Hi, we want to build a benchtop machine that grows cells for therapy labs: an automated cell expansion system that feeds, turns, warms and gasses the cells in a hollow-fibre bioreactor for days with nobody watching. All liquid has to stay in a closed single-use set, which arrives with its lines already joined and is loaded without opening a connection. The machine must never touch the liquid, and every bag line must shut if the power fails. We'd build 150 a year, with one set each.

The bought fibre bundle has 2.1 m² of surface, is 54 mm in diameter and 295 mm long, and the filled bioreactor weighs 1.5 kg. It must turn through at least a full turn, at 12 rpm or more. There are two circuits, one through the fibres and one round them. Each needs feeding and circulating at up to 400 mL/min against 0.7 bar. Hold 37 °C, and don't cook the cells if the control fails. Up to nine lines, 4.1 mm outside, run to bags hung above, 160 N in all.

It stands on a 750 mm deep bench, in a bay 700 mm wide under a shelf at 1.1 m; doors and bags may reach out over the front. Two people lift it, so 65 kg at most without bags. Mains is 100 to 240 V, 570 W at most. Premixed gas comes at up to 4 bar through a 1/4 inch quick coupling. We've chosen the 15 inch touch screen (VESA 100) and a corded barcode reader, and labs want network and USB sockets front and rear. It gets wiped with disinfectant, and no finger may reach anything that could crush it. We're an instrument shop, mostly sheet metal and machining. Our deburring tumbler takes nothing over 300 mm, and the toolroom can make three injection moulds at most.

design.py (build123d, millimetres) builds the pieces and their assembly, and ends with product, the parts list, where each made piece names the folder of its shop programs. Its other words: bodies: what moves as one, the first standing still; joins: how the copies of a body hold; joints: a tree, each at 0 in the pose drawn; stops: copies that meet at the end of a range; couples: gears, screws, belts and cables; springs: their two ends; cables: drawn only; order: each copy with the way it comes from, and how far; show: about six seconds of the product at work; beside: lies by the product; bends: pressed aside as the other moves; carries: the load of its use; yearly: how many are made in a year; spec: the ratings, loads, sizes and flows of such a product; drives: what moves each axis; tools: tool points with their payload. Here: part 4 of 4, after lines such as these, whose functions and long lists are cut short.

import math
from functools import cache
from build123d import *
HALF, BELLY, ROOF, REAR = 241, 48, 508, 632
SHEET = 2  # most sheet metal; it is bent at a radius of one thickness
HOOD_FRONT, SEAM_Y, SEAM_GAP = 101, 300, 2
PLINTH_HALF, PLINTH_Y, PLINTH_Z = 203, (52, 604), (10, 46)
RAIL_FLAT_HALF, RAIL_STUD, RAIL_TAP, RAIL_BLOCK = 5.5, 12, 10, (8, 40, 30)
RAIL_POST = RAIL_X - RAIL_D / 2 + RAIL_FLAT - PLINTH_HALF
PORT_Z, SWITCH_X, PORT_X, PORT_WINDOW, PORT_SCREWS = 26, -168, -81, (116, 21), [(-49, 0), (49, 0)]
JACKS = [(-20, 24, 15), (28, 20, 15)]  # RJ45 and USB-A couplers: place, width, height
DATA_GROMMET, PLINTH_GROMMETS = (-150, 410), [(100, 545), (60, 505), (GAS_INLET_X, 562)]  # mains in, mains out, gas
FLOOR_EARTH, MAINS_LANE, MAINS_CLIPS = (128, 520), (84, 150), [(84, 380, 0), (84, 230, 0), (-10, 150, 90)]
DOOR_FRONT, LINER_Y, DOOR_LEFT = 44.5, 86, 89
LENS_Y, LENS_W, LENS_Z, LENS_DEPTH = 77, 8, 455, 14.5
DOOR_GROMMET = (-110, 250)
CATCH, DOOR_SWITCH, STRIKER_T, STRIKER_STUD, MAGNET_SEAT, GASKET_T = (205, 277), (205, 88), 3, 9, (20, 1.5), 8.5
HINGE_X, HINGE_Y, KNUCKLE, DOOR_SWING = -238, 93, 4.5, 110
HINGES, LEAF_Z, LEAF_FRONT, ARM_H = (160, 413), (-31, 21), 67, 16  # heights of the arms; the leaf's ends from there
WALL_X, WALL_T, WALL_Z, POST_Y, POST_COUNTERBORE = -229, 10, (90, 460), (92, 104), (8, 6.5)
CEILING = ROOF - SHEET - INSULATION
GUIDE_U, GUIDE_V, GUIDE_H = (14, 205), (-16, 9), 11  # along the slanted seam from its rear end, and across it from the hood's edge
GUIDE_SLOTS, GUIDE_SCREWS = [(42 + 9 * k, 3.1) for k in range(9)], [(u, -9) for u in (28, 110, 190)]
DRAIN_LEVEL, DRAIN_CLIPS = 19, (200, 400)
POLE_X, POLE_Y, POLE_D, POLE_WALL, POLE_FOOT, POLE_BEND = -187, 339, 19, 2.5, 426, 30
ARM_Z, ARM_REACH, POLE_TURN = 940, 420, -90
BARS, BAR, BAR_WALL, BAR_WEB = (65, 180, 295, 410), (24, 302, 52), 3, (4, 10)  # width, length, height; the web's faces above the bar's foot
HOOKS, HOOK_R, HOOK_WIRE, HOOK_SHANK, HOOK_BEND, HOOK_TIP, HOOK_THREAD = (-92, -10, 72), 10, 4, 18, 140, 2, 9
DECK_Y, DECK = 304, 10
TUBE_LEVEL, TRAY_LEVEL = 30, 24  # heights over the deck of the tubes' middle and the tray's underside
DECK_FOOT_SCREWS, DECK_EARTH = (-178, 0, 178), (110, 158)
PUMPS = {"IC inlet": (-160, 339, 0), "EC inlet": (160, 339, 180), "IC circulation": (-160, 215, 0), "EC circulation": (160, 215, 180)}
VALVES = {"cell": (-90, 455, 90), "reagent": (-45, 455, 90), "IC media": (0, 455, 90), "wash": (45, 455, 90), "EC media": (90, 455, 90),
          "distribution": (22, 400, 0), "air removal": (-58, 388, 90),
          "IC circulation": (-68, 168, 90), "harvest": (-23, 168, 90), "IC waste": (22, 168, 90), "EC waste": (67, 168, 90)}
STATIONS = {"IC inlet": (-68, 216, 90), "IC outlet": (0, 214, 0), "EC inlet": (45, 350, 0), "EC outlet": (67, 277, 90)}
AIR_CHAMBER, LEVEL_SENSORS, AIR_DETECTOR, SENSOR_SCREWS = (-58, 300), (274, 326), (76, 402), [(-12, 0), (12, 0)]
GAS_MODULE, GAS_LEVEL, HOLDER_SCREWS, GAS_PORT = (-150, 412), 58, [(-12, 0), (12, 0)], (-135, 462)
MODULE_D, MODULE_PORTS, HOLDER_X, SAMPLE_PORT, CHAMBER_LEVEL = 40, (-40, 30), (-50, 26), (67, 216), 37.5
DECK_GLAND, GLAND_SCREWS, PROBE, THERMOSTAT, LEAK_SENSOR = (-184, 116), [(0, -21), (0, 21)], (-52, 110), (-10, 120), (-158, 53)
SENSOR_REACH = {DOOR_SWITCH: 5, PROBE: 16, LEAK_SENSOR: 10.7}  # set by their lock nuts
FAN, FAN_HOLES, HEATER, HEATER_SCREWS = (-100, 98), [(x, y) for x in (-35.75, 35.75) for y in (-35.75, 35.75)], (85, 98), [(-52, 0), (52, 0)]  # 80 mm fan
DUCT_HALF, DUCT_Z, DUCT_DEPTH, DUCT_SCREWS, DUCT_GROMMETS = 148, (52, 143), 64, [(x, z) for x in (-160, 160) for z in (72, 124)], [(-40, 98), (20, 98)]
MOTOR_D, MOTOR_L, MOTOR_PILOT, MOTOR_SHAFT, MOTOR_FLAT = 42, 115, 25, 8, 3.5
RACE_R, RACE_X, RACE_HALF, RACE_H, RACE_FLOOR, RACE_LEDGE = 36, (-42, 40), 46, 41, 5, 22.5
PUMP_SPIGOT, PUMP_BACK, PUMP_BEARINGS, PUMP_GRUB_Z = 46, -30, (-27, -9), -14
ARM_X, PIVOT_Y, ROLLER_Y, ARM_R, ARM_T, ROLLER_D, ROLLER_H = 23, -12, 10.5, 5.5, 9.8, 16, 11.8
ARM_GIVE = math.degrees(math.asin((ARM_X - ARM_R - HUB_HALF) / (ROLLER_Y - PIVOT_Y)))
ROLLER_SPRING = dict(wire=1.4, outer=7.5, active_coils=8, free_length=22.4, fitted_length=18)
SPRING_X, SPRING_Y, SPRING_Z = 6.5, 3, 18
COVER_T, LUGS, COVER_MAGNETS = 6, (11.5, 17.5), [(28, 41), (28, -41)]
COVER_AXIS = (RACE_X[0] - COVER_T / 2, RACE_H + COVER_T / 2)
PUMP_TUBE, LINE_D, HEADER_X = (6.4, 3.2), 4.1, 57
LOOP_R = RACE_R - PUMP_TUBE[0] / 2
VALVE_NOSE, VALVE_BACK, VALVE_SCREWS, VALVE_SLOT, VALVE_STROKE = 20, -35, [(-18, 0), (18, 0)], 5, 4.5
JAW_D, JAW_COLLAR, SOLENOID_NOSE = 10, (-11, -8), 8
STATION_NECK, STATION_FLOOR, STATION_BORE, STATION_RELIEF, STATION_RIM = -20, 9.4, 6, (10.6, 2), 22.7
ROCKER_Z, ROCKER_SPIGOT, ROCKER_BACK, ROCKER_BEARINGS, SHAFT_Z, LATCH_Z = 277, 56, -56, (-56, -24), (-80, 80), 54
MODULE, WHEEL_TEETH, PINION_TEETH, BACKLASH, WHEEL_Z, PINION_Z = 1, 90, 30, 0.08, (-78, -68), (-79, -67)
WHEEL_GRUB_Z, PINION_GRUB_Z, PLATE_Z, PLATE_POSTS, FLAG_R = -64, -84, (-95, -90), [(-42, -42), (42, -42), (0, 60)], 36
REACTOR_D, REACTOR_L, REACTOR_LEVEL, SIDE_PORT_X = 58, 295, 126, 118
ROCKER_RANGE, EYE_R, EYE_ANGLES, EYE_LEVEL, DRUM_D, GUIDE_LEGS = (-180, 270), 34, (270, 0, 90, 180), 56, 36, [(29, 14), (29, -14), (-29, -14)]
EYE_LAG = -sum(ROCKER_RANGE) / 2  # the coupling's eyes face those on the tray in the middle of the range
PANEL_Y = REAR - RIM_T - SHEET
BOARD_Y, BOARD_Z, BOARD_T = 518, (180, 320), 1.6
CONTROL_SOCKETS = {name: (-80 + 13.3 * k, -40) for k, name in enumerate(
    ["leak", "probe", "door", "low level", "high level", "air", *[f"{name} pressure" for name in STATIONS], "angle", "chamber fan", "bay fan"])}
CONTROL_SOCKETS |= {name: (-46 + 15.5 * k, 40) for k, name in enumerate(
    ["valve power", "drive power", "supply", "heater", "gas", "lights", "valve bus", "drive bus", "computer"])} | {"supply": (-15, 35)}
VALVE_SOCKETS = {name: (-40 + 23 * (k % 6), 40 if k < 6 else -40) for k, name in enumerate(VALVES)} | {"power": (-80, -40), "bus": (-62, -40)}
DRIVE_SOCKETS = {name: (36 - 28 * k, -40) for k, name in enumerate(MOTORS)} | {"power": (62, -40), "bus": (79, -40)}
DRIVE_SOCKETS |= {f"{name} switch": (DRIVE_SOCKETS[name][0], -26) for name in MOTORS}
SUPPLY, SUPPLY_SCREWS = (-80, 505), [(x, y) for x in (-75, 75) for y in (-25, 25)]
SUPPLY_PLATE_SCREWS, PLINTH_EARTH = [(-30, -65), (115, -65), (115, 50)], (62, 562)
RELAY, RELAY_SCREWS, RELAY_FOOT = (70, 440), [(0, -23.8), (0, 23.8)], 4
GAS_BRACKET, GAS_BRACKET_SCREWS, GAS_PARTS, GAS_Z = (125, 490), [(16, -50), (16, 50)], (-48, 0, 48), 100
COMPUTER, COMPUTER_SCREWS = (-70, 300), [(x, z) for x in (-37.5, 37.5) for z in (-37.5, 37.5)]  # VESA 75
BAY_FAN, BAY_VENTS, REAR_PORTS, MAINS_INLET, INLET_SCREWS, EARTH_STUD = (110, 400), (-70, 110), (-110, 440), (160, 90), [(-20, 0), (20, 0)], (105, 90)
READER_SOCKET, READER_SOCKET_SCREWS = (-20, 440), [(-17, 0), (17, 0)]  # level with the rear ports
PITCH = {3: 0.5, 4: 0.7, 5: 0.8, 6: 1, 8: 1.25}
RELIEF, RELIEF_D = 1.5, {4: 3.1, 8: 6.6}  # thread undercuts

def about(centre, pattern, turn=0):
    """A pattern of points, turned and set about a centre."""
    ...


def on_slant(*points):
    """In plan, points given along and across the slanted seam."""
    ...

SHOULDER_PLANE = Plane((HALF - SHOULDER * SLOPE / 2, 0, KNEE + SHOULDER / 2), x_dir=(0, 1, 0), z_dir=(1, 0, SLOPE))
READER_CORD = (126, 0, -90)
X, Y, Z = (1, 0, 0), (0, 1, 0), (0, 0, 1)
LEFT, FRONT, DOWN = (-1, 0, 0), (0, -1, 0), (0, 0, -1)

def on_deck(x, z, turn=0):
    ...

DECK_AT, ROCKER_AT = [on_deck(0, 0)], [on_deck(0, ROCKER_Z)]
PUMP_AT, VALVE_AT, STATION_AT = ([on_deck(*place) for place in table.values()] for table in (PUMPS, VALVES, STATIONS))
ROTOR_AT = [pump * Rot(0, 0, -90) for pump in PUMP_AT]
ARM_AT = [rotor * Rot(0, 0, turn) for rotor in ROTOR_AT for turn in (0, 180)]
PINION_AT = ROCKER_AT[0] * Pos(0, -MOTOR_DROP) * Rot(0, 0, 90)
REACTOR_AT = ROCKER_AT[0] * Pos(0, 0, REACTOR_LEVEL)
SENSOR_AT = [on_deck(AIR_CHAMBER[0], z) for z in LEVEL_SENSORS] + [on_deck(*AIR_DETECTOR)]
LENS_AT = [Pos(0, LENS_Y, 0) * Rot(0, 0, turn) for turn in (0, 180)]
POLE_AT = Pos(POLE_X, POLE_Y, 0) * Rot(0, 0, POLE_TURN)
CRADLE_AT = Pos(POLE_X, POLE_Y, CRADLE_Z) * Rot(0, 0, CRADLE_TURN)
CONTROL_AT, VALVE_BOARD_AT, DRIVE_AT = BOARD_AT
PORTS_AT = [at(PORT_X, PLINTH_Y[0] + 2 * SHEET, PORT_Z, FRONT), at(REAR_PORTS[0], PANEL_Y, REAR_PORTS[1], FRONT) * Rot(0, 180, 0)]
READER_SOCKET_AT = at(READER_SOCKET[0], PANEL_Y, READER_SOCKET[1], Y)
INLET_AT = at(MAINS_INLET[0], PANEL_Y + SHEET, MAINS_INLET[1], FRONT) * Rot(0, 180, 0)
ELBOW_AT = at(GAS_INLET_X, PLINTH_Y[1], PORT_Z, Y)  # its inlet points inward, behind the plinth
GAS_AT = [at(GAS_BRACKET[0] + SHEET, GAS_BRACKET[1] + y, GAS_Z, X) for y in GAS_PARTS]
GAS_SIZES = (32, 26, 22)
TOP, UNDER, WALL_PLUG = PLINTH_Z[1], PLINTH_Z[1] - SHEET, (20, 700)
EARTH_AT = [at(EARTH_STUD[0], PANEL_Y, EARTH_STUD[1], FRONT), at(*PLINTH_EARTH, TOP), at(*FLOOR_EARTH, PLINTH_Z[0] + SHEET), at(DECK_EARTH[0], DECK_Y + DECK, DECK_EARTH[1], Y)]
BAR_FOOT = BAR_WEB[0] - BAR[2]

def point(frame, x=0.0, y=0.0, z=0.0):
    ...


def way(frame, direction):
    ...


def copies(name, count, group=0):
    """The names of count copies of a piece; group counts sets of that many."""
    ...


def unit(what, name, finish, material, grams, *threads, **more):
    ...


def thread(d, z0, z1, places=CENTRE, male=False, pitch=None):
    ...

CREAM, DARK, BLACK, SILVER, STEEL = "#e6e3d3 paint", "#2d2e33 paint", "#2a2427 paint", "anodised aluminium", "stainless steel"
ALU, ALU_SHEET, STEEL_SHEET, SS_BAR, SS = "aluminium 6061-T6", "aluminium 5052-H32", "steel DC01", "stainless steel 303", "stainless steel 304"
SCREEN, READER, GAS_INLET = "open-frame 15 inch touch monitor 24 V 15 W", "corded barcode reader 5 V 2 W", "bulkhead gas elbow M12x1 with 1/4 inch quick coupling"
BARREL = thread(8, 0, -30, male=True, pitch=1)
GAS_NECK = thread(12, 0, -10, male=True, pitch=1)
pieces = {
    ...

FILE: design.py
    **unit("fan 80 mm 24 V 3 W", "Chamber fan", "black plastic", "PBT-GF30", 85), **unit("fan 80 mm 24 V 3 W", "Bay fan", "black plastic", "PBT-GF30", 85),
    **unit("snap-in rocker switch, two poles, 250 V 10 A", "Power switch", "black plastic", "PA6", 16),
    **unit("mains inlet IEC C14 with two fuses and filter, 250 V 6 A", "Mains inlet", "black plastic", "PA6 V0", 60),
    **unit("mains cord socket IEC C13", "Cord socket", "black plastic", "PVC", 25), **unit("earthed mains plug", "Wall plug", "black plastic", "PVC", 30),
    **unit("panel strip with RJ45 and USB-A couplers", "Port module", "nickel steel", "zinc", 45, thread(4, 0, -6, PORT_SCREWS)),
    **unit("panel strip with USB-A coupler", "Reader socket", "nickel steel", "zinc", 20, thread(4, 0, -6, READER_SOCKET_SCREWS)),
    **unit("reed switch 5 x 25", "Cover switch", "black plastic", "PA6", 2), **unit("slotted optical sensor 5 V", "Home sensor", "black plastic", "PC", 3),
    **unit("contactless multi-turn absolute angle sensor 5 V, analogue", "Angle sensor", "black plastic", "PBT-GF30", 5),
    **unit("air limit thermostat 42 C, 250 V 10 A, self-holding until switched off", "Limit thermostat", "black plastic", "PPS-GF40", 8, thread(4, 0, -8, male=True)),
    **unit("flush pressure transducer 19 mm 5 V with thermistor", "Inlet transducer", STEEL, "stainless steel 316", 14),

    **unit("flush pressure transducer 19 mm 5 V", "Outlet transducer", STEEL, "stainless steel 316", 14),
    **unit("optical through-beam level sensor 5 V", "Level sensor", "dark grey plastic", "ABS", 22, thread(3, 0, 8, SENSOR_SCREWS)),
    **unit("ultrasonic air detector 5 V, slot 3.4 for tube 4.1", "Air detector", "dark grey plastic", "ABS", 22, thread(3, 0, 8, SENSOR_SCREWS)),
    **unit("inductive proximity switch M8x1 5 V, 2 mm on all metals", "Door switch", STEEL, SS_BAR, 10, BARREL), **unit("air temperature probe M8x1, bare thermistor 10k on a plastic stalk", "Temperature probe", "black plastic", "PPS-GF40", 4, BARREL),
    **unit("capacitive leak sensor M8x1 5 V, 4 mm", "Leak sensor", STEEL, SS_BAR, 10, BARREL),
    **unit(GAS_INLET, "Gas elbow", "brass", "brass", 95, thread(12, 0, -12, male=True, pitch=1)), **unit(GAS_INLET, "Gas coupling", "nickel steel", "brass", 45),
    **unit("miniature gas regulator 10 bar to 0.5 bar", "Gas regulator", "aluminium", "aluminium", 90, GAS_NECK), **unit("gas solenoid valve 24 V 2 W", "Gas valve", "black plastic", "brass", 110, GAS_NECK),
    **unit("gas filter 0.2 um with flow restrictor", "Gas filter", "white plastic", "PP", 20, GAS_NECK),
    **unit("bulkhead push-in gas fitting M12x1", "Gas port", "nickel steel", "brass", 28, thread(12, 0, -22, male=True, pitch=1)),
    **unit("pump tube 3.2 x 6.4, solvent-bondable TPE 55 Shore A", "Pump tube", "#e8c9c4 plastic", "TPE", 6, tube=PUMP_TUBE[0]), **unit("single-use pressure pod", "Pressure pod", "clear", "PC", 5),
    **unit("single-use drip chamber 20 mL", "Air removal chamber", "clear", "PETG", 12), **unit("single-use hollow-fibre oxygenator", "Gas transfer module", "white plastic", "PC", 85),
    **unit("hollow-fibre bundle 2.1 m2, potted in polyurethane", "Fibre bundle", "#f1dcd6 plastic", "PES", 190), **unit("single-use needle-free sample port", "Sample port", "clear", "PC", 3),
}
for name, piece in pieces.items():  # Screws and nuts are A2 stainless, for the disinfectants that the machine is wiped with.
    if piece.get("bought", "").startswith(("ISO7380", "ISO4762", "ISO4026", "ISO403", "TAPPING")):
        piece["finish"] = STEEL
pieces["Rail post"]["threads"] = thread(8, -RAIL_STUD, -RELIEF, male=True, pitch=1) + thread(4, RAIL_POST, RAIL_POST - RAIL_TAP)
pieces["Rail block"]["threads"] = [{"male": False, "d": 8, "pitch": 1, "from": [-RAIL_BLOCK[0] / 2, 0, 0], "to": [RAIL_BLOCK[0] / 2, 0, 0]}]
pieces["Striker"]["threads"] = thread(4, -RELIEF, -STRIKER_STUD, male=True)
pieces["Door rib"]["threads"] = [{"male": False, "d": 4, "pitch": PITCH[4], "from": [CATCH[0], SEAM_Y - SEAM_GAP, CATCH[1]], "to": [CATCH[0], SEAM_Y - SEAM_GAP - 4, CATCH[1]]}]
pieces["Bag hook"]["threads"] = thread(4, 0, -HOOK_THREAD, male=True)
pieces["Hanger bar"]["threads"] = thread(4, BAR_FOOT, BAR_WEB[1] - BAR[2], [(0, y) for y in HOOKS])
pieces["Pressure station"]["threads"] = thread(12, STATION_NECK, -STATION_RELIEF[1], male=True, pitch=1)


def join(how, first, second):
    """Joins copies pair by pair; a shorter second list is shared out evenly."""
    first, second = ([v] if isinstance(v, str) else v for v in (first, second))
    return [[name, second[k * len(second) // len(first)], how] for k, name in enumerate(first)]


def put(names, direction=None, travel=None, **more):
    return {"put": [names] if isinstance(names, str) else names, **({"from": list(direction), "travel": travel} if direction else {}), **more}


def group(name, steps, direction=None, travel=None, **more):
    """What is built on the bench and then fitted as one."""
    return [{"group": name, "steps": steps}, put("@" + name, direction, travel, **more)]


def ones(k, *names):
    return [f"{name}-{k + 1}" for name in names]


bodies = {
    "frame": [],
    "door": [*ones(0, "Door shell", "Door liner", "Door rib", "Striker", "Striker nut", "Door nut", "Door screw", "Fascia", "Finger cup", "Bezel", "Screen gasket", "Screen", "Touch panel", "Door grommet",
                   "Door front foam", "Door side foam", "Door roof foam", "Door lining"), *copies("Liner screw", 8), *copies("Leaf screw", 8),
             *[c for name in ("Hinge leaf", "Hinge pin", "Status lens", "Status lamp") for c in copies(name, 2)],
             *[c for name in ("Bezel insert", "Fascia standoff", "Screen standoff") for c in copies(name, 4)]],
    "pole": [*ones(0, "Pole", "Pole stop pin", "Pole plug", "Cradle", "Cradle cap", "Reader", "Reader nose", "Reader boot"), *copies("Clamp screw", 2), *copies("Bar screw", 16),
             *[c for name in ("Saddle", "Saddle set screw", "Hanger bar") for c in copies(name, 4)], *copies("Bag hook", 12), *copies("Hook nut", 12)],
    "rocker": [*ones(0, "Rocker shaft", "Rocker wheel", "Wheel set screw", "Home flag", "Angle magnet", "Coupling", "Coupling strap", "Bioreactor shell", "Fibre bundle"), *copies("Strap screw", 4),
               *[c for name in ("Rocker bearing inner ring", "Bioreactor cap", "Side port") for c in copies(name, 2)]],
    "rocker pinion": ones(0, "Rocker pinion", "Pinion set screw", "Rocker motor shaft"),
}
joints = [
    {"name": "door", "type": "hinge", "on": "frame", "moves": "door", "at": [HINGE_X, HINGE_Y, HINGES[0]], "axis": DOWN, "range": [0, DOOR_SWING],
     "holds_by": "hand"},  # shut, the pot magnet holds it with 37 N against the gaskets; open, it swings free
    {"name": "pole", "type": "hinge", "on": "frame", "moves": "pole", "at": [POLE_X, POLE_Y, ROOF], "axis": Z, "range": [0, -POLE_TURN], "holds_by": ["Pole O-ring-1", "Pole-1"]},
    {"name": "rocker", "type": "hinge", "on": "frame", "moves": "rocker", "at": point(ROCKER_AT[0], z=ROCKER_BEARINGS[1]), "axis": FRONT, "range": list(ROCKER_RANGE)},
    {"name": "rocker pinion", "type": "hinge", "on": "frame", "moves": "rocker pinion", "at": point(PINION_AT, z=PLATE_Z[0]), "axis": FRONT},
]
stops = [{"joint": "door", "at": 0, "between": ["Striker-1", "Door magnet-1"]}, {"joint": "door", "at": DOOR_SWING, "between": ["Hinge leaf-1", "Hinge arm-1"]},
         *[{"joint": "pole", "at": end, "between": ["Pole stop pin-1", "Pole socket-1"]} for end in (0, -POLE_TURN)]]
drives = [{"joint": "rocker", "by": ["Rocker motor-1", "Rocker motor shaft-1"], "rated": 3, "peak": 8, "speed": 90}]
springs, bends, pump_steps, valve_steps = [], [], [], []

for k, name in enumerate(PUMPS):
    pump, frame, rotor = f"{name} pump", PUMP_AT[k], ROTOR_AT[k]
    one = lambda piece: f"{piece}-{k + 1}"
    bodies[pump] = [*ones(k, "Pump motor shaft", "Pump shaft", "Shaft set screw", "Pump rotor", "Rotor set screw", "Guide pin"), *copies("Pump bearing inner ring", 2, k),
                    *copies("Pivot screw", 2, k), *copies("Roller spring", 2, k)]
    bodies[f"{name} cover"] = [one("Pump cover"), *copies("Cover magnet", 2, k)]
    joints += [{"name": pump, "type": "hinge", "on": "frame", "moves": pump, "at": point(frame, z=PUMP_GRUB_Z), "axis": FRONT},
               {"name": f"{name} cover", "type": "hinge", "on": "frame", "moves": f"{name} cover", "at": point(frame, COVER_AXIS[0], 0, COVER_AXIS[1]), "axis": way(frame, FRONT),
                "range": [0, 90], "after": {"door": 90, "rocker": 90}, "holds_by": "hand"}]  # shut, a pair of magnets holds it
    stops += [{"joint": f"{name} cover", "at": end, "between": [one("Pump cover"), one("Pump race")]} for end in (0, 90)]
    drives += [{"joint": pump, "by": ones(k, "Pump motor", "Pump motor shaft"), "rated": 1.2, "peak": 2.2, "speed": 1800}]
    rotor_steps = [put(one("Pump rotor"))]
    for n in (2 * k, 2 * k + 1):
        arm, roller, place = f"{name} arm {n % 2 + 1}", f"{name} roller {n % 2 + 1}", ARM_AT[n]
        bodies[arm], bodies[roller] = ones(n, "Roller arm", "Roller axle"), ones(n, "Roller")
        joints += [{"name": arm, "type": "hinge", "on": pump, "moves": arm, "at": point(place, ARM_X, PIVOT_Y, SPRING_Z), "axis": FRONT, "range": [0, round(ARM_GIVE, 2)]},
                   {"name": roller, "type": "hinge", "on": arm, "moves": roller, "at": point(place, ARM_X, ROLLER_Y, TUBE_LEVEL), "axis": FRONT}]
        stops += [{"joint": arm, "at": end, "between": [f"Roller arm-{n + 1}", one("Pump rotor")]} for end in (0, round(ARM_GIVE, 2))]
        springs += [{"copy": f"Roller spring-{n + 1}", "from": [pump, point(place, SPRING_X, SPRING_Y, SPRING_Z)], "to": [arm, point(place, SPRING_X + ROLLER_SPRING["fitted_length"], SPRING_Y, SPRING_Z)]}]
        bends += [[one("Pump tube"), f"Roller-{n + 1}"]]
        rotor_steps += [put(ones(n, "Roller spring"), way(place, X), 30), put(ones(n, "Roller arm"), way(place, X), 30)]
    rotor_steps += [put(copies(piece, 2, k), FRONT, 40) for piece in ("Pivot screw", "Roller", "Roller axle")] + [put(one("Guide pin"), way(rotor, Y), 70)]
    rear, front = (ones(n, "Pump bearing outer ring", "Pump bearing inner ring") for n in (2 * k, 2 * k + 1))
    pump_steps += [
        *group(f"{name} drive", [
            put(one("Pump housing")), *group(f"{name} spindle", [put(one("Pump shaft")), put(rear, Y, 15), put(front, FRONT, 50)], Y, 70), put(one("Pump seal"), FRONT, 40),
            put(one("Pump wave washer"), Y, 10), put(ones(k, "Pump motor", "Pump motor shaft"), Y, 35), put(copies("Pump motor screw", 4, k), FRONT, 50), put(one("Shaft set screw"), way(rotor, Y), 40)], Y, 60),
        *group(f"{name} race", [
            put(one("Pump race")), put(one("Race magnet"), FRONT, 10), put(one("Cover switch"), FRONT, 35)], FRONT, 50),
        put(copies("Race screw", 4, k), FRONT, 70), *group(f"{name} rotor", rotor_steps, FRONT, 50), put(one("Rotor set screw"), way(rotor, Y), 40),
        *group(f"{name} lid", [put(one("Pump cover")), put(copies("Cover magnet", 2, k), Y, 10)], FRONT, 20), put(one("Cover pin"), Z if k < 2 else DOWN, 45)]

# At 0 a valve is open, with its solenoid powered; without power its spring shuts it.
for k, name in enumerate(VALVES):
    valve, frame = f"{name} valve", VALVE_AT[k]
    bodies[valve] = ones(k, "Valve jaw", "Jaw O-ring", "Solenoid plunger")
    joints += [{"name": valve, "type": "slide", "on": "frame", "moves": valve, "at": point(frame, z=10), "axis": FRONT, "range": [0, VALVE_STROKE]}]
    stops += [{"joint": valve, "at": 0, "between": ones(k, "Solenoid plunger", "Solenoid")}, {"joint": valve, "at": VALVE_STROKE, "between": ones(k, "Valve jaw", "Valve body")}]
    drives += [{"joint": valve, "by": ones(k, "Solenoid", "Solenoid plunger"), "rated": 35, "peak": 50, "speed": 40}]
    springs += [{"copy": f"Valve spring-{k + 1}", "from": ["frame", point(frame, z=VALVE_BACK + SOLENOID_NOSE)], "to": [valve, point(frame, z=JAW_COLLAR[0])]}]
    valve_steps += group(valve, [put(ones(k, "Solenoid", "Solenoid plunger")), put(ones(k, "Valve spring"), FRONT, 20), put(ones(k, "Valve jaw"), FRONT, 20),
                                 put(ones(k, "Jaw O-ring"), FRONT, 25), put(ones(k, "Valve body"), FRONT, 75), put(ones(k, "Anvil pin"), way(frame, Y), 25)], Y, 60)

joins = [
    *join("weld", ["Door liner-1", "Door rib-1"], "Door shell-1"), *join("weld", "Hood rim-1", "Hood-1"), *join("weld", "Port plate-1", "Plinth-1"),  # TIG stitches; spot welds in the plinth
    *join("weld", copies("Rail block", 4), "Plinth floor-1"), *join("press", "Earth stud-3", "Plinth floor-1"), *join("press", copies("Frame dowel", 2), "Deck-1"),
    *join("press", copies("Frame front nut", 4), copies("Side frame", 2)), *join("press", copies("Frame nut", 4), copies("Side frame", 2)), *join("press", copies("Bracket nut", 2), "Gas bracket-1"),
    *join("press", copies("Board standoff", 12), "Side frame-1"), *join("press", copies("Board standoff", 6, 2), "Side frame-2"), *join("press", "Door nut-1", "Door liner-1"),
    *join("press", [*copies("Panel foot nut", 3), *copies("Hood nut", 6), *copies("Hatch nut", 4), *copies("Inlet nut", 2), "Earth stud-1"], "Rear panel-1"), *join("press", copies("Bezel insert", 4), "Bezel-1"),
    *join("press", copies("Hinge bush", 2), copies("Hinge arm", 2)), *join("glue", copies("Hinge pin", 2), copies("Hinge leaf", 2)),  # retaining compound
    *join("press", [*copies("Plinth nut", 5), "Earth stud-2"], "Plinth-1"),
    *join("press", copies("Pump bearing inner ring", 8), copies("Pump shaft", 4)), *join("press", copies("Pump seal", 4), copies("Pump housing", 4)),
    *join("press", copies("Anvil pin", len(VALVES)), copies("Valve body", len(VALVES))),
    *join("press", copies("Guide pin", 4), copies("Pump rotor", 4)), *join("press", copies("Cover pin", 4), copies("Pump race", 4)),
    *join("press", copies("Rocker bearing inner ring", 2), "Rocker shaft-1"), *join("press", "Rocker seal-1", "Rocker housing-1"), *join("press", "Home flag-1", "Rocker wheel-1"),
    *join("press", "Pole stop pin-1", "Pole-1"), *join("snap", copies("Pressure pod", 4), copies("Pressure station", 4)),
    *join("press", "Cord socket-1", "Mains inlet-1"),  # plugged in, and held by its contacts
    *join("snap", "Power switch-1", "Plinth-1"), *join("snap", "Coupling-1", "Rocker shaft-1"), *join("snap", "Gas transfer module-1", "Module holder-1"),
    *join("clamp", ["Cradle cap-1", "Cradle-1"], "Pole-1"), *join("clamp", ["Coupling strap-1", "Coupling-1"], "Bioreactor shell-1"),
    *join("rests", "Reader-1", "Cradle-1"), *join("rests", "Spill tray-1", "Plinth-1"),
    *join("glue", "Finger cup-1", "Fascia-1"), *join("glue", "Screen gasket-1", "Bezel-1"), *join("glue", [*copies("Status lens", 2), "Door front foam-1"], "Door liner-1"),
    *join("glue", copies("Status lamp", 2), copies("Status lens", 2)), *join("glue", ["Door side foam-1", "Door roof foam-1"], "Door shell-1"), *join("glue", "Hood roof foam-1", "Roof liner-1"),
    *join("glue", ["Door side foam-1", "Door roof foam-1"], "Door lining-1"), *join("glue", ["Drip rail-1", "Deck seal-1"], "Deck-1"), *join("glue", "Angle magnet-1", "Rocker shaft-1"),
    *join("glue", copies("Mains clip", 3), "Plinth-1"), *join("glue", copies("Line clip", 2), "Chamber wall-1"),
    *join("glue", "Wall foam-1", "Chamber wall-1"), *join("glue", "Hinge gasket-1", "Hinge post-1"), *join("glue", "Door gasket-1", "Deck-1"), *join("glue", "Sill gasket-1", "Plinth-1"),
    *join("glue", copies("Cover magnet", 8), copies("Pump cover", 4)), *join("glue", copies("Race magnet", 4), copies("Pump race", 4)), *join("glue", copies("Cover switch", 4), copies("Pump race", 4)),
    *join("glue", copies("Inlet transducer", 2), copies("Pressure station", 4)[::2]), *join("glue", copies("Outlet transducer", 2), copies("Pressure station", 4)[1::2]),
    *join("glue", [*copies("Loop header", 4), "Air removal chamber-1", "Line guide-1", "Sample port-1"], "Set tray-1"), *join("glue", copies("Pump tube", 4), copies("Loop header", 4)),
    *join("glue", ["Fibre bundle-1", *copies("Bioreactor cap", 2), *copies("Side port", 2)], "Bioreactor shell-1"), *join("glue", "Pole plug-1", "Pole-1"),
]

ARM_WAY, CRADLE_WAY = way(POLE_AT, X), way(CRADLE_AT, LEFT)
rocker_rear, rocker_front = (ones(n, "Rocker bearing outer ring", "Rocker bearing inner ring") for n in (0, 1))
# Set screws, plungers, rail posts and the magnet's stud go in with medium threadlocker.
deck_steps = [
    put("Deck-1"), put(copies("Frame dowel", 2), Y, 15),
    put(copies("Pressure station", 4), FRONT, 40), put(copies("Station nut", 4), Y, 25), put([*copies("Inlet transducer", 2), *copies("Outlet transducer", 2)], FRONT, 25),
    put(copies("Pod O-ring", 4), FRONT, 15),
    *group("rocker spindle", [
        put("Rocker housing-1"), *group("rocker shaft", [put("Rocker shaft-1"), put(rocker_rear, Y, 45), put(rocker_front, FRONT, 115)], Y, 145), put("Rocker seal-1", FRONT, 100),
        put("Bearing cap-1", Y, 35), put(copies("Cap screw", 3), Y, 35)], Y, 100),
    put([*copies("Level sensor", 2), "Air detector-1"], FRONT, 40), put([*copies("Housing screw", 4), *copies("Sensor screw", 6)], Y, 70),
    *group("wheel", [put("Rocker wheel-1"), put("Home flag-1", Y, 15)], Y, 35), put("Wheel set screw-1", Z, 40), put("Angle magnet-1", Y, 10), put(copies("Plate standoff", 3), Y, 90),
    *group("rocker drive", [
        put("Motor plate-1"), put(["Rocker motor-1", "Rocker motor shaft-1"], Y, 35), put(copies("Rocker motor screw", 4), FRONT, 35), put("Rocker pinion-1", FRONT, 30),
        put("Pinion set screw-1", LEFT, 25), put(["Home sensor-1", "Angle sensor-1"], FRONT, 20), put([*copies("Home screw", 2), *copies("Angle screw", 2)], FRONT, 20)], Y, 40),
    put(copies("Plate screw", 3), Y, 25), put("Tray fitting-1", FRONT, 90), put(copies("Fitting screw", 2), FRONT, 50),
    *pump_steps, *valve_steps, put(copies("Valve screw", 22), Y, 90),
    put(["Module holder-1", "Gas port-1", "Door magnet-1", "Deck gland-1", "Drip rail-1", "Deck seal-1", *copies("Tray post", 2)], FRONT, 40),
    put([*copies("Holder screw", 2), *copies("Gland screw", 2)], FRONT, 90),
    put(["Gas port nut-1", "Door switch-1", "Temperature probe-1", "Leak sensor-1", "Chamber fan-1", "Heater-1", "Limit thermostat-1", "Pole socket-1"], Y, 220),
    put([*copies("Chamber fan screw", 4), *copies("Heater screw", 2)], Y, 45), put(copies("Socket screw", 4), FRONT, 30), put(copies("Sensor nut", 2), FRONT, 100), put("Sensor nut-3", Y, 30),
    *group("duct", [put("Heater duct-1"), put(copies("Duct grommet", 2), Y, 15)], Y, 45), put([*copies("Duct screw", 4), "Earth lock washer-4"], Y, 140), put("Earth screw-1", Y, 140),
    *group("hinge wall", [
        put("Chamber wall-1"), put("Hinge post-1", FRONT, 20), put(copies("Post screw", 3), FRONT, 20), put("Wall foam-1", LEFT, 25),
        *[step for k in (0, 1) for step in group(f"hinge arm {k + 1}", [put(ones(k, "Hinge arm")), put(ones(k, "Hinge bush"), Z, 18)], LEFT, 25)],
        put([*copies("Arm screw", 4), *copies("Line clip", 2)], X, 30), put("Hinge gasket-1", FRONT, 10)], LEFT, 40),
    put(copies("Wall screw", 4), Y, 30), put("Door gasket-1", FRONT, 20),
    *group("ceiling", [put("Roof liner-1"), put(["Tubing guide-1", "Hood roof foam-1"], Z, 15), put(copies("Guide screw", 3), DOWN, 15)], Z, 70), put(copies("Roof screw", 2), X, 20)]

order = [
    put("Plinth-1"), put([*copies("Plinth nut", 5), *copies("Mains clip", 3), "Earth stud-2"], DOWN, 50), put("Earth lock washer-2", Z, 15), put("Earth nut-2", Z, 15),
    put("Port plate-1", path=[[0, 10, 0], [0, 0, -40]]), put("Port module-1", path=[[0, 15, 0], [0, 0, -40]]), put([*copies("Port screw", 2), "Power switch-1"], FRONT, 35),
    put([*copies("Plinth grommet", 3), "Data grommet-1"], Z, 15), put(["Gas elbow-1", "Gas coupling-1"], Y, 25), put("Elbow nut-1", path=[[0, -15, 0], [0, 0, -40]]),
    *group("deck", deck_steps, Z, 30), put(copies("Deck screw", 3), DOWN, 50),
    *group("supply", [put("Supply plate-1"), put("Power supply-1", Z, 10), put(copies("Supply screw", 4), DOWN, 15)], Z, 40), put("Heater relay-1", Z, 40),
    put([*copies("Supply plate screw", 3), *copies("Relay screw", 2)], Z, 450),
    *group("gas train", [put("Gas bracket-1"), put(copies("Bracket nut", 2), Z, 10), put(["Gas regulator-1", "Gas valve-1", "Gas filter-1"], X, 20), put(copies("Gas nut", 3), LEFT, 15)], Z, 40),
    *group("left frame", [put("Side frame-1"), put(copies("Frame nut", 2), FRONT, 10), put(copies("Frame front nut", 2), Y, 10), put(copies("Board standoff", 12), LEFT, 15),
                          put(["Control board-1", "Valve board-1"], X, 25), put(copies("Board screw", 12), X, 20)], path=[[0, 8, 0], [-45, 0, 0]]),
    *group("right frame", [put("Side frame-2"), put(copies("Frame nut", 2, 1), FRONT, 10), put(copies("Frame front nut", 2, 1), Y, 10), put(copies("Board standoff", 6, 2), X, 15),
                           put("Drive board-1", LEFT, 25), put(copies("Board screw", 6, 2), LEFT, 20)], path=[[0, 8, 0], [45, 0, 0]]),
    put(copies("Frame screw", 4), FRONT, 240),
    *group("rear panel", [
        put("Rear panel-1"), put(copies("Panel foot nut", 3), Z, 10), put([*copies("Hood nut", 6), *copies("Hatch nut", 4), *copies("Inlet nut", 2)], FRONT, 10), put(["Earth stud-1", "Mains inlet-1"], Y, 45),
        put(["Earth lock washer-1", "Computer-1", "Bay fan-1", "Port module-2", "Reader socket-1"], FRONT, 60), put("Earth nut-1", FRONT, 15),
        put([*copies("Computer screw", 4), *copies("Bay fan screw", 4), *copies("Inlet screw", 2), *copies("Port screw", 2, 1), *copies("Port screw", 2, 2)], Y, 25)], Y, 70),
    put(copies("Panel screw", 4), Y, 15), put(copies("Base screw", 5), DOWN, 50),
    *group("floor", [put("Plinth floor-1"), put(copies("Rail block", 4), Z, 35), put([*copies("Foot", 4), "Earth stud-3"], DOWN, 20), put([*copies("Foot nut", 4), "Earth lock washer-3"], Z, 40),
                     put("Earth nut-3", Z, 40)], DOWN, 45),
    *[put(copies(piece, count, k), side, 65) for k, side in enumerate((LEFT, X)) for piece, count in (("Rail post", 2), ("Rail", 1), ("Rail screw", 2))],
    put("Spill tray-1", FRONT, 260), put("Sill gasket-1", Z, 15),
    *group("hood", [put("Hood-1"), put("Hood rim-1", Y, 15)], Y, 540), put("Service hatch-1", Y, 15), put([*copies("Hood lock washer", 6), *copies("Hatch lock washer", 4)], Y, 15),
    put([*copies("Hood screw", 6), *copies("Hatch screw", 4)], Y, 15), put(copies("Side screw", 4), LEFT, 20),
    *group("set", [put("Set tray-1"), put([*copies("Loop header", 4), "Air removal chamber-1", "Line guide-1", "Sample port-1"], FRONT, 20)], FRONT, 220),
    put([*copies("Tray screw", 2), *copies("Pressure pod", 4), "Gas transfer module-1"], FRONT, 220), put(copies("Pump tube", 4), in_place="threaded"),
    *group("bioreactor", [
        put("Bioreactor shell-1"), put("Fibre bundle-1", X, 300), put("Bioreactor cap-1", LEFT, 20), put("Bioreactor cap-2", X, 20), put(copies("Side port", 2), DOWN, 15),
        put("Coupling-1", Y, 45), put("Coupling strap-1", FRONT, 45), put(copies("Strap screw", 4), FRONT, 45)], FRONT, 200),
    *group("door", [
        put("Door shell-1"), *group("liner", [put("Door liner-1"), put("Door nut-1", LEFT, 10)], FRONT, 60), put("Door rib-1", Y, 15), put("Door screw-1", X, 15),
        put("Door side foam-1", LEFT, 40), put("Door roof foam-1", DOWN, 40), put("Door lining-1", path=[[-25, 0, -15], [-20, 0, 0], [0, 220, 0]]),
        put("Striker-1", Y, 15), put("Striker nut-1", path=[[0, -10, 0], [-40, 0, 0], [0, 30, 0]]), put(copies("Hinge leaf", 2), LEFT, 140),
        put([*copies("Leaf screw", 8), "Door grommet-1"], Y, 20),
        *[step for k in (0, 1) for step in group(f"light {k + 1}", [put(ones(k, "Status lens")), put(ones(k, "Status lamp"), way(LENS_AT[k] * SHOULDER_PLANE.location, DOWN), 15)],
                                                  way(LENS_AT[k] * SHOULDER_PLANE.location, Z), 35)],
        put("Door front foam-1", FRONT, 50),
        *group("front", [
            put("Fascia-1"), put("Finger cup-1", Y, 70), put(["Screen-1", "Touch panel-1"], FRONT, 65),
            *group("bezel", [put("Bezel-1"), put([*copies("Bezel insert", 4), "Screen gasket-1"], Y, 35)], FRONT, 50),
            put([*copies("Fascia standoff", 4), *copies("Screen standoff", 4)], Y, 40)], FRONT, 60),
        put(copies("Liner screw", 8), Y, 20)], FRONT, 260),
    *[put(ones(k, "Hinge pin"), path=[[0, 0, rise], [-20, 0, 0]]) for k, rise in enumerate((53, -53))],
    *group("pole", [
        put("Pole-1"), *group("collar", [put("Pole collar-1"), put("Pole O-ring-1", Z, 10)], DOWN, 95), put("Pole stop pin-1", way(POLE_AT, Y), 35),
        *[put(ones(k, "Saddle"), ARM_WAY, ARM_REACH + 25 - reach) for k, reach in enumerate(BARS)], put(copies("Saddle set screw", 4), Z, 15), put("Pole plug-1", ARM_WAY, 20),
        *[step for k in range(4) for step in group(f"hanger {k + 1}", [put(ones(k, "Hanger bar")), put(copies("Hook nut", 3, k), DOWN, 15), put(copies("Bag hook", 3, k), DOWN, 20)], DOWN, 30)],
        put(copies("Bar screw", 8), way(POLE_AT, LEFT), 15), put(copies("Bar screw", 8, 1), ARM_WAY, 15)], Z, 95),
    put(copies("Collar screw", 4), Z, 20), put("Cradle-1", way(CRADLE_AT, X), 20), put("Cradle cap-1", CRADLE_WAY, 20), put(copies("Clamp screw", 2), CRADLE_WAY, 45),
    put(["Reader-1", "Reader nose-1", "Reader boot-1"], Z, 125), put("Cord socket-1", Y, 30), put("Wall plug-1", Z, 20),
]


def run(d, finish, *corners, body="frame"):
    """A cable along straight legs, with bends of a good three diameters' radius."""
    corners = [Vector(*c) for c in corners]
    corners = [c for k, c in enumerate(corners) if not k or (c - corners[k - 1]).length > 0.1]
    legs = [(b - a).normalized() for a, b in zip(corners, corners[1:])]
    stations = [(corners[0], legs[0])]
    for corner, before, after in zip(corners[1:], legs, legs[1:]):
        setback = 3.3 * d * math.tan(math.radians(before.get_angle(after)) / 2)
        stations += [(corner - before * setback, before), (corner + after * setback, after)]
    stations += [(corners[-1], legs[-1])]
    kept = [s for k, s in enumerate(stations) if not k or (s[0] - stations[k - 1][0]).dot(s[1]) > 0.3]
    return {"d": d, "finish": finish, "through": [[body, [round(v, 1) for v in place], [round(v, 3) for v in heading]] for place, heading in kept]}


def chain(*runs):
    """One cable of several runs; between them it hangs free."""
    return {**runs[0], "through": [station for part in runs for station in part["through"]]}


def pair(cable, spread=0.4):
    """The two wires of a lead, side by side."""
    shift = spread * cable["d"]
    return [{**cable, "finish": colour, "through": [[body, [round(v + side * shift, 1) for v in place], heading] for body, place, heading in cable["through"]]}
            for side, colour in ((1, RED), (-1, BLACK_CORD))]


def socket(board, table, name, lane=30):
    """The last two corners of a cable that is plugged into a board."""
    return [point(board, *table[name], z) for z in (BOARD_T + 8 + lane, BOARD_T + 8)]


def lead(d, board, table, name, *start, rise_first=False):
    """From a part behind the deck back to its socket's depth, then across and up to the socket."""
    (x, _, z), (lane, plug) = start[-1], socket(board, table, name)
    return run(d, GREY, *start, (x, lane[1], z), (x, *lane[1:]) if rise_first else (lane[0], lane[1], z), lane, plug)


def control(name):
    return socket(CONTROL_AT, CONTROL_SOCKETS, name)


def line(*corners, body="frame"):
    """A line of the set, through (x, z) at the tubes' level or (x, z, level)."""
    return run(LINE_D, "clear", *[point(DECK_AT[0], *(*c, TUBE_LEVEL)[:3]) for c in corners], body=body)


def in_guide(slot, bend):
    """The first two corners of a bag line: its sealed end in the tubing guide, and the bend below."""
    x, y = on_slant(GUIDE_SLOTS[slot])[0]
    return [(x, z, DECK_Y - y) for z in (CEILING + GUIDE_H, bend)]


GREY, BLACK_CORD, BROWN, BLUE, EARTH, RED = "grey plastic", "black rubber", "brown plastic", "blue plastic", "#9ab52c plastic", "red plastic"
INLET_BACK, SWITCH_BACK = PANEL_Y + SHEET - 36, PLINTH_Y[0] + 24
TERMINAL_X, TERMINAL_Z, RELAY_TOP = SUPPLY[0] + 100, TOP + SHEET + 18, TOP + 24
(DATA_X, DATA_Y), (IN_X, IN_Y), (OUT_X, OUT_Y), (PIPE_X, PIPE_Y) = DATA_GROMMET, *PLINTH_GROMMETS
GLAND_X, GLAND_Z = DECK_GLAND
COMPUTER_Y, COMPUTER_FOOT, COMPUTER_TOP = PANEL_Y - 20, COMPUTER[1] - 65, COMPUTER[1] + 65
PIPE_PORT_X = GAS_BRACKET[0] + SHEET + 14
HEADERS = {name: [(x + (HEADER_X if x < 0 else -HEADER_X), z + side * LOOP_R) for side in (1, -1)] for name, (x, z, _) in PUMPS.items()}

# Mains, 100 to 240 V, 6 A: fused inlet > two-pole switch in the plinth > 24 V supply, and solid-state relay > 42 C limit thermostat > 250 W heater (thermostat and thermal fuse).
#   In the plinth the mains wires hang in clips, 25 above the floor.
# Earth: inlet > stud in the rear panel > supply, and stud in the plinth > deck, which carries the heater, and > stud in the floor, whose welded blocks bond the rails.
#   Toothed washers bond hood and hatch; the door holds only 24 V.
# 24 V, 13 A, from the supply by a 23 A plug to the control board, which feeds the computer and screen (30 W, 2 A fuse), and both fans (3 W each) and the gas valve (2 W; 1 A fuse).
# 24 V drive rail (7.5 A fuse; the controllers keep the motors' sum to 6.5 A; a pump's peak is 3.8 A) and valve rail (2 A slow fuse), through the watchdog relay on the control board.
#   A time-out resets the controller and clears a latch, which holds drives, valves and heater off until it is armed again; the machine has no stop button.
#   Drive board: five three-phase MOSFET bridges of 6 A, each with its own controller, for the four pump motors (50 W) and the rocker motor (20 W). One cable to each carries phases, Hall sensors
#   and encoder; a second goes to its cover switch or home sensor. There are no brakes.
#   Valve board: eleven low-side switches for the solenoids (1 A for 0.2 s, one at a time, then 0.35 A pulsed). Each cable also carries the Hall sensor.
# 5 V, 1 A, from the control board: logic, four pressure transducers, two level sensors, air detector, leak sensor, door switch, temperature probe,
#   the rocker's absolute angle sensor (it tells which way home lies after a power cut), the heater relay's input and both status lamps. The reader takes 5 V from the computer's USB port.
# Plugs, so that no lead fits where it would do harm: JST PH with 2 poles for fans and gas valve (24 V), 3 for cover switches and home sensor, 4 for sensors (5 V), 5 for pinch valves;
#   XH with 2 for the heater relay (5 V), 3 for the bus, 4 for the computer (24 V); ZH for the status lamps.
cables = [run(7, BLACK_CORD, point(INLET_AT, 0, 5, 30), point(INLET_AT, 0, 5, 70), (MAINS_INLET[0], WALL_PLUG[1], 9), (WALL_PLUG[0] + 18, WALL_PLUG[1], 9))]
for side, colour, terminal in ((-1, BROWN, SUPPLY[1] - 40), (1, BLUE, SUPPLY[1] - 30)):
    gap, x, pole = side * 1.5, MAINS_INLET[0] + side * 7, PORT_Z + side * 5
    lane = lambda k, end: [(MAINS_LANE[0] + k, 485, UNDER - 5), (MAINS_LANE[0] + k, MAINS_LANE[1] - k, UNDER - 5), (end, MAINS_LANE[1] - k, UNDER - 5), (end, 120, UNDER - 5), (end, 96, pole), (end, SWITCH_BACK, pole)]
    cables += [
        run(2.5, colour, (x, INLET_BACK, 82), (x, 580 + gap, 82), (IN_X + gap, 580 + gap, 82), (IN_X + gap, IN_Y - 1, 82), (IN_X + gap, IN_Y - 1, 30), *lane(3 + gap, SWITCH_X + 8 + gap)),
        run(2.5, colour, *lane(gap - 3, SWITCH_X - 8 + gap)[::-1], (MAINS_LANE[0] + gap - 3, OUT_Y + gap, 28), (OUT_X, OUT_Y + gap, 28),
            (OUT_X, OUT_Y + gap, 90), (TERMINAL_X, terminal, 90), (TERMINAL_X, terminal, TERMINAL_Z))]
limit = lambda side, y=0: (THERMOSTAT[0], DECK_Y + DECK + 26 + y, THERMOSTAT[1] + side * 4)
heater_x, (duct_x, duct_z) = HEATER[0] - 44, DUCT_GROMMETS[1]
cables += [
    run(2.5, BROWN, (TERMINAL_X, SUPPLY[1] - 40, TERMINAL_Z), (TERMINAL_X, SUPPLY[1] - 40, 84), (RELAY[0] - 14, RELAY[1] + 22, 84), (RELAY[0] - 14, RELAY[1] + 22, RELAY_TOP)),
    run(2.5, BROWN, (RELAY[0] + 14, RELAY[1] + 22, RELAY_TOP), (RELAY[0] + 14, RELAY[1] + 22, duct_z + 1.5), (duct_x, 410, duct_z + 1.5), (duct_x, 362, duct_z + 1.5), limit(-1, 22), limit(-1)),
    run(2.5, BROWN, limit(1), limit(1, 12), (24, 352, 124), (24, 330, 108), (heater_x, 330, 108)),
    run(2.5, BLUE, (TERMINAL_X, SUPPLY[1] - 30, TERMINAL_Z), (TERMINAL_X, SUPPLY[1] - 30, duct_z - 1.5), (duct_x, 330, duct_z - 1.5), (heater_x, 330, duct_z - 1.5)),
    run(2.5, EARTH, (MAINS_INLET[0], INLET_BACK, 100), (MAINS_INLET[0], 578, 100), (EARTH_STUD[0], 578, EARTH_STUD[1]), (EARTH_STUD[0], PANEL_Y - 10, EARTH_STUD[1])),
    run(2.5, EARTH, (EARTH_STUD[0], PANEL_Y - 10, EARTH_STUD[1]), (EARTH_STUD[0], 600, EARTH_STUD[1]), (TERMINAL_X, SUPPLY[1] - 20, EARTH_STUD[1]), (TERMINAL_X, SUPPLY[1] - 20, TERMINAL_Z)),
    run(2.5, EARTH, point(EARTH_AT[0], z=10), point(EARTH_AT[0], z=26), (*PLINTH_EARTH, EARTH_STUD[1]), point(EARTH_AT[1], z=10)),
    run(2.5, EARTH, point(EARTH_AT[1], z=10), (*PLINTH_EARTH, DECK_EARTH[1]), point(EARTH_AT[3], z=110), point(EARTH_AT[3], z=2.7)),
    run(2.5, EARTH, point(EARTH_AT[1], z=10), (*PLINTH_EARTH, 72), (IN_X, IN_Y + 2.5, 72), (IN_X, IN_Y + 2.5, 33), (*FLOOR_EARTH, 33), point(EARTH_AT[2], z=10)),
    *[run(3, colour, (TERMINAL_X, SUPPLY[1] + y, TERMINAL_Z), (TERMINAL_X, SUPPLY[1] + y, 120), *[(u, v + gap, w) for u, v, w in [(*control("supply")[0][:2], 120), *control("supply")]])
      for colour, y, gap in ((RED, 20, -2.5), (BLACK_CORD, 35, 2.5))],

    *[lead(3, VALVE_BOARD_AT, VALVE_SOCKETS, name, point(frame, z=VALVE_BACK - 55)) for name, frame in zip(VALVES, VALVE_AT)],
    *[lead(5, DRIVE_AT, DRIVE_SOCKETS, name, point(frame, z=PUMP_BACK - MOTOR_L), rise_first=True) for name, frame in zip(PUMPS, PUMP_AT)],
    *[wire for name, frame in zip(PUMPS, PUMP_AT) for wire in pair(lead(1.2, DRIVE_AT, DRIVE_SOCKETS, f"{name} switch", point(frame, *COVER_MAGNETS[1], RACE_H - 25.5)), 0.9)],
    lead(5, DRIVE_AT, DRIVE_SOCKETS, "rocker", point(PINION_AT, z=PLATE_Z[0] - MOTOR_L), rise_first=True),
    lead(2.5, DRIVE_AT, DRIVE_SOCKETS, "rocker switch", *[point(ROCKER_AT[0], x, FLAG_R + 5, PLATE_Z[1] + 8) for x in (3, 60)]),

    *[lead(2.5, CONTROL_AT, CONTROL_SOCKETS, name, point(frame)) for name, frame in zip(("low level", "high level", "air"), SENSOR_AT)],
    *[lead(2.5, CONTROL_AT, CONTROL_SOCKETS, f"{name} pressure", point(frame, z=STATION_FLOOR), *([point(frame, z=-40), point(frame, -90, 0, -40)] if name == "IC outlet" else []))
      for name, frame in zip(STATIONS, STATION_AT)],
    *[lead(3, CONTROL_AT, CONTROL_SOCKETS, name, point(on_deck(*place), z=SENSOR_REACH[place] - 38), rise_first=True) for name, place in (("door", DOOR_SWITCH), ("leak", LEAK_SENSOR))],
    lead(3, CONTROL_AT, CONTROL_SOCKETS, "probe", *[point(on_deck(*PROBE), z=z) for z in (SENSOR_REACH[PROBE] - 38, -36)], (DUCT_GROMMETS[0][0] - 2, 362, DUCT_GROMMETS[0][1] + 2)),
    lead(2.5, CONTROL_AT, CONTROL_SOCKETS, "angle", *[point(ROCKER_AT[0], x, y, PLATE_Z[1] + 1.5) for x, y in ((0, 7), (0, 18), (-52, 18))]),
    *pair(lead(1.5, CONTROL_AT, CONTROL_SOCKETS, "chamber fan", (FAN[0] + 40, 330, FAN[1]), (DUCT_GROMMETS[0][0], 330, FAN[1]))),
    *pair(run(1.5, GREY, (BAY_FAN[0] - 40, 615, BAY_FAN[1]), (40, 615, BAY_FAN[1]), (20, control("bay fan")[0][1], BAY_FAN[1]), (*control("bay fan")[0][:2], BAY_FAN[1]), *control("bay fan"))),
    run(3, GREY, point(GAS_AT[1], z=48), point(GAS_AT[1], z=62), point(GAS_AT[1], -60, 0, 62), (130, control("gas")[0][1], 160), (*control("gas")[0][:2], 160), *control("gas")),
    lead(3, CONTROL_AT, CONTROL_SOCKETS, "heater", (RELAY[0] - 14, RELAY[1] - 22, RELAY_TOP), (RELAY[0] - 14, RELAY[1] - 22, 152)),

    *[run(4, GREY, *socket(CONTROL_AT, CONTROL_SOCKETS, f"valve {name}", 14)[::-1], *socket(VALVE_BOARD_AT, VALVE_SOCKETS, name, 14)) for name in ("power", "bus")],
    *[run(d, GREY, *control(f"drive {name}")[::-1], (-120, control(f"drive {name}")[0][1], z), (100, socket(DRIVE_AT, DRIVE_SOCKETS, name)[0][1], z), *socket(DRIVE_AT, DRIVE_SOCKETS, name))
      for d, name, z in ((5, "power", 256), (4, "bus", 264))],
    run(5, GREY, *control("computer")[::-1], (-150, COMPUTER_Y, 205), (-110, COMPUTER_Y, 205), (-110, COMPUTER_Y, COMPUTER_FOOT)),
    *[run(4, GREY, (REAR_PORTS[0] - x, COMPUTER_Y, COMPUTER_TOP), (REAR_PORTS[0] - x, COMPUTER_Y, 385), (REAR_PORTS[0] - x, 578, 410), (REAR_PORTS[0] - x, 578, REAR_PORTS[1]), point(PORTS_AT[1], x, 0, -28))
      for x in (JACKS[0][0], JACKS[1][0], REAR_PORTS[0] - READER_SOCKET[0])],
    *[run(4, GREY, (-30 - 20 * k, COMPUTER_Y, COMPUTER_FOOT), (-30 - 20 * k, COMPUTER_Y, 108), (DATA_X + gap, DATA_Y, 108), (DATA_X + gap, DATA_Y, 28), (PORT_X + x, 200, 24), (PORT_X + x, 120, PORT_Z),
          point(PORTS_AT[0], x, 0, -28)) for k, ((x, _, _), gap) in enumerate(zip(JACKS, (-2.2, 2.2)))],
]

def to_door(d, dx, dz, start, end):
    """Through the deck's gland, along the chamber wall and in a loose loop past the hinge into the door."""
    x, z, (u, w) = GLAND_X + dx, GLAND_Z + dz, DOOR_GROMMET
    return chain(run(d, GREY, *start, (x, 410, z), (x, 255, z), (x - 24, 215, z), (x - 24, 128, z), (x + 4, 128, z)),
                 run(d, GREY, (x + 8, 106, w + dz - 40), (x - 14, 106, w + dz - 40), (x - 14, 106, w + dz), (u + dx, 106, w + dz), *end, body="door"))


for d, dx, dz, x in ((5.5, -2.6, -2.2, -90), (4, 2.9, -2.6, -80), (3.5, 3.6, 1.6, -70)):
    cables += [to_door(d, dx, dz, [(x, COMPUTER_Y, COMPUTER_FOOT), (x, COMPUTER_Y, GLAND_Z + dz), (GLAND_X + dx, 450, GLAND_Z + dz)], [(DOOR_GROMMET[0] + dx, LINER_Y - 30, DOOR_GROMMET[1] + dz)])]
for side, lens in zip((1, -1), LENS_AT):
    x, z, lamp = DOOR_GROMMET[0] + side * 1.3 - 1, 458, lens * SHOULDER_PLANE.location
    plug = socket(CONTROL_AT, CONTROL_SOCKETS, "lights", 14 + side * 1.3)
    cables += pair(to_door(1, side * 1.3 - 1, 4, [*plug[::-1], (*plug[0][:2], GLAND_Z + 4)],
                       [(x, 61, DOOR_GROMMET[1] + 4), (x, 61, z), (x + side * 25, LENS_Y, z), (side * 176, LENS_Y, z), point(lamp, z=-LENS_DEPTH - 5)]))

COIL = [(-195, 214, ROOF + 7), (-150, 228, ROOF + 7), (-132, 290, ROOF + 7), (-130, 350, ROOF + 13), (-130, 392, ROOF + 40)]
usb = point(READER_SOCKET_AT, z=3.5)
cables += [
    chain(run(3.5, BLACK_CORD, point(CRADLE_AT, *READER_CORD), point(CRADLE_AT, READER_CORD[0] + 12, 0, READER_CORD[2] - 60), body="pole"),
          run(3.5, BLACK_CORD, (-320, 300, 380), (-290, 270, 350), (-262, 230, 380), (-256, 200, 480), (-236, 202, ROOF + 7), *COIL, (-130, 402, 562), (-145, 370, 574), (-160, 340, 560), (-168, 312, 540), (-150, 296, 535),
              (-128, 345, 562), (-124, 405, 566), (-120, 457, 545), (-110, 500, ROOF + 2), (usb[0], 620, ROOF + 2), (usb[0], 660, ROOF), (usb[0], 660, usb[2]), usb)),
    run(14, BLACK_CORD, *COIL)]

# Gas: inlet elbow > regulator > valve > filter > port in the deck > gas transfer module.
gas_port = lambda k, side, more=0: point(GAS_AT[k], 0, side * (GAS_SIZES[2 - k] / 2 + 4 + more), 14)
cables += [run(4, BLUE, point(ELBOW_AT, z=-12), (PIPE_X, PIPE_Y, PORT_Z), (PIPE_X, PIPE_Y, 64), (PIPE_PORT_X, 582, 68), gas_port(2, 1, 24), gas_port(2, 1)),
           *[run(4, BLUE, gas_port(k + 1, -1), gas_port(k, 1)) for k in (0, 1)],
           run(4, BLUE, gas_port(0, -1), (PIPE_PORT_X, 408, GAS_Z), (118, 408, 135), (118, 408, 425), (GAS_PORT[0], 408, 425), (GAS_PORT[0], 375, GAS_PORT[1]), point(on_deck(*GAS_PORT), z=-22)),
           line((*GAS_PORT, 20), (*GAS_PORT, 42), (GAS_MODULE[0] + MODULE_PORTS[1], GAS_PORT[1], GAS_LEVEL), (GAS_MODULE[0] + MODULE_PORTS[1], GAS_MODULE[1] + 28, GAS_LEVEL))]

# The set's lines, PVC 4.1 x 3; those for the bags end sealed in the tubing guide, to be welded on. They are drawn round and open, also where a jaw or the air detector squeezes them
UNDER_ROOF, DRAINS, MANIFOLD, RETURN_LEVEL = CEILING - 15, 132, 425, 88
V, P = ({name: place[:2] for name, place in table.items()} for table in (VALVES, STATIONS))
(ic_in, ic_out), (ec_in, ec_out), (ic_up, ic_down), (ec_up, ec_down) = HEADERS.values()
bag = lambda name, slot: [*in_guide(slot, UNDER_ROOF), (V[name][0], UNDER_ROOF)]
module = lambda side, x=0: (GAS_MODULE[0] + 65 + x, GAS_MODULE[1] + side * 10, GAS_LEVEL)


def drain(name, k):
    """From the tubing guide down the chamber wall, in its clips and behind the bioreactor's sweep, to a valve of the lowest row."""
    x, level, z = WALL_X + WALL_T + 5, DRAIN_LEVEL + 5 * (k - 1), DRAINS - 5 * k
    return [*in_guide(6 + k, UNDER_ROOF), (x, UNDER_ROOF, level), (x, 154, level), (-155, 154, level), (-122, z), (V[name][0], z)]


def to_reactor(k, frame, *rocker):
    """A line from the tray up through an eye of the line guide, in a loose bow of 150 to an eye of the coupling, and on to a port.
    At either end of the range it is wound 225 degrees, which takes 115 on the drum."""
    spot = lambda turn, radius, level: (*about((0, ROCKER_Z), [(radius, 0)], EYE_ANGLES[k] + turn)[0], level)
    bow = (EYE_LEVEL + SHAFT_Z[1] + 3) / 2
    return chain(line(*frame, spot(0, EYE_R, 40), spot(0, EYE_R, bow), spot(0, 2 * EYE_R, bow)),
                 line(spot(EYE_LAG, 2 * EYE_R, bow), spot(EYE_LAG, EYE_R, bow), spot(EYE_LAG, EYE_R, 100), *rocker, body="rocker"))


def sampling_coil(x, turns):
    """Spare line of the IC loop, wound on the bioreactor; a length of it is welded out as a cell sample."""
    r, pitch = (REACTOR_D + LINE_D) / 2 + 0.2, LINE_D + 1
    quarters = [(k * pitch / 4, round(math.sin(k * math.pi / 2)), round(math.cos(k * math.pi / 2))) for k in range(4 * turns + 1)]
    return {"through": [["rocker", point(REACTOR_AT, x + along, r * s, -r * c), way(REACTOR_AT, (0, c, s))] for along, s, c in quarters]}


end_port = lambda side: [(side * x, ROCKER_Z, level) for x, level in ((120, RETURN_LEVEL), (184, RETURN_LEVEL), (184, REACTOR_LEVEL), (REACTOR_L / 2 + 22, REACTOR_LEVEL))]
side_port = lambda side: [(side * 66, ROCKER_Z + 32, 100), (side * 98, ROCKER_Z + 24, 81),
                          *[(side * SIDE_PORT_X, ROCKER_Z - z, level) for z, level in ((62, 81), (62, REACTOR_LEVEL), (REACTOR_D / 2 + 18, REACTOR_LEVEL))]]
cables += [
    line(*bag("IC media", 3), (V["IC media"][0], MANIFOLD), (-80, MANIFOLD), (-80, ic_in[1]), ic_in),
    line(*bag("reagent", 2), (V["reagent"][0], MANIFOLD)), line(*in_guide(0, CEILING - 5), (V["cell"][0], 471), (V["cell"][0], 436), (-78, 418)),
    line(*bag("wash", 4), (V["wash"][0], 430), (AIR_DETECTOR[0], 430), (AIR_DETECTOR[0], ec_in[1]), ec_in), line(*bag("EC media", 5), (V["EC media"][0], 436), (AIR_DETECTOR[0], 416)),
    line((V["wash"][0], 443), (50, V["distribution"][1]), (-18, V["distribution"][1]), (-18, MANIFOLD)),
    line(ic_out, (-95, ic_out[1]), (-79, ic_out[1], CHAMBER_LEVEL), (AIR_CHAMBER[0] - 16, AIR_CHAMBER[1] + 6, CHAMBER_LEVEL)),
    line(*[(AIR_CHAMBER[0], z, level) for z, level in ((344, CHAMBER_LEVEL), (350, CHAMBER_LEVEL), (370, TUBE_LEVEL), (404, TUBE_LEVEL))],
         (-67, 420, 38), (-67, 432, 38), (-67, 452), (-67, UNDER_ROOF), *in_guide(1, UNDER_ROOF)[::-1]),
    line((AIR_CHAMBER[0], 256, CHAMBER_LEVEL), (AIR_CHAMBER[0], 249, CHAMBER_LEVEL), (P["IC inlet"][0], 232)),
    to_reactor(0, [ic_up, (P["IC inlet"][0], ic_up[1]), (P["IC inlet"][0], 142), (-45, 142, 50), (-45, 176, 50), (0, 196, 40)], (-70, ROCKER_Z - 24, 100), *end_port(-1)),
    chain(to_reactor(1, [ic_down, (-88, ic_down[1]), (-76, 190, 42), (-46, 196, 42), (-38, P["IC outlet"][1]), (26, P["IC outlet"][1]), (58, 240, 40), (63, ROCKER_Z, 40)], (40, ROCKER_Z - 24, 100)),
          sampling_coil(58, 2), line((88, ROCKER_Z + 16, RETURN_LEVEL), (100, ROCKER_Z + 16, RETURN_LEVEL), *end_port(1), body="rocker")),
    *[line(*drain(name, k), (V[name][0], P["IC outlet"][1])) for k, name in enumerate(("harvest", "IC waste"))],
    line(ec_up, (83, ec_up[1]), (83, 325), (62, 372, 50), (-55, module(-1)[1], GAS_LEVEL), module(-1)), line(ec_out, (83, ec_out[1])),
    to_reactor(2, [module(1), module(1, 40), (40, 384, 46), (76, 378, 40), (76, P["EC inlet"][1]), (18, P["EC inlet"][1]), (0, 340, 40)], *side_port(1)),
    to_reactor(3, [*drain("EC waste", 2), (P["EC outlet"][0], 312), (36, 328, 48), (-16, 328, 48), (-EYE_R, 308, 40)], *side_port(-1)),
    line((V["EC waste"][0], ec_down[1] + 14), (80, ec_down[1]), ec_down),
]

INLET_VALVES = [f"{name} valve" for name in list(VALVES)[:5]]
LOOP_VALVES = [f"{name} valve" for name in list(VALVES)[5:]]
FORWARD = {"IC inlet": 1, "EC inlet": -1, "IC circulation": -1, "EC circulation": 1}  # the way each rotor turns to feed the bioreactor; 1 is anticlockwise


def pumps(inlet, circulation):
    return {f"{name} pump": sense * (inlet if "inlet" in name else circulation) for name, sense in FORWARD.items()}


product = {
    "name": "Hollow-fibre cell expansion system",
    "yearly": 150,
    "pieces": pieces,
    "bodies": bodies,
    "joins": joins,
    "joints": joints,
    "stops": stops,
    "drives": drives,
    "couples": [{"follows": "rocker pinion", "drive": "rocker", "ratio": -WHEEL_TEETH / PINION_TEETH, "between": ["Rocker pinion-1", "Rocker wheel-1"]}],
    "springs": springs,
    "bends": bends,
    "tools": [{"on": "Coupling-1", "at": point(REACTOR_AT), "payload_kg": 1.5}],
    "carries": [{"on": copies("Bag hook", 12), "newtons": 160}],
    "cables": cables,
    "order": order,
    "beside": ["Wall plug-1"],
    "show": [
        {"move": {"door": 100}, "seconds": 1.2},
        {"move": {**pumps(360, 720), "rocker": -90, **{valve: VALVE_STROKE for valve in INLET_VALVES[1:]}}, "seconds": 1.3, "steady": True},
        {"move": {**pumps(720, 1800), "rocker": 180, **{valve: VALVE_STROKE for valve in INLET_VALVES[:1] + LOOP_VALVES}, "IC media valve": 0, "EC media valve": 0}, "seconds": 2.2, "steady": True},
        {"move": {**pumps(1080, 2520), "rocker": 0, **{valve: 0 for valve in INLET_VALVES + LOOP_VALVES}}, "seconds": 1.5, "steady": True},
        {"move": {"door": 0}, "seconds": 1},
    ],
    "spec": {"grams": 52000, "volts": 230, "watts": 570, "hot": {"Heater-1": 130},
             "flows": [{"of": "water", "bar": 0.7, "bore": 3, **{end: point(frame, HEADER_X - 2, side * LOOP_R, TUBE_LEVEL) for end, side in (("in", sense), ("out", -sense))}}
                       for frame, sense in zip(PUMP_AT, FORWARD.values())]},
}
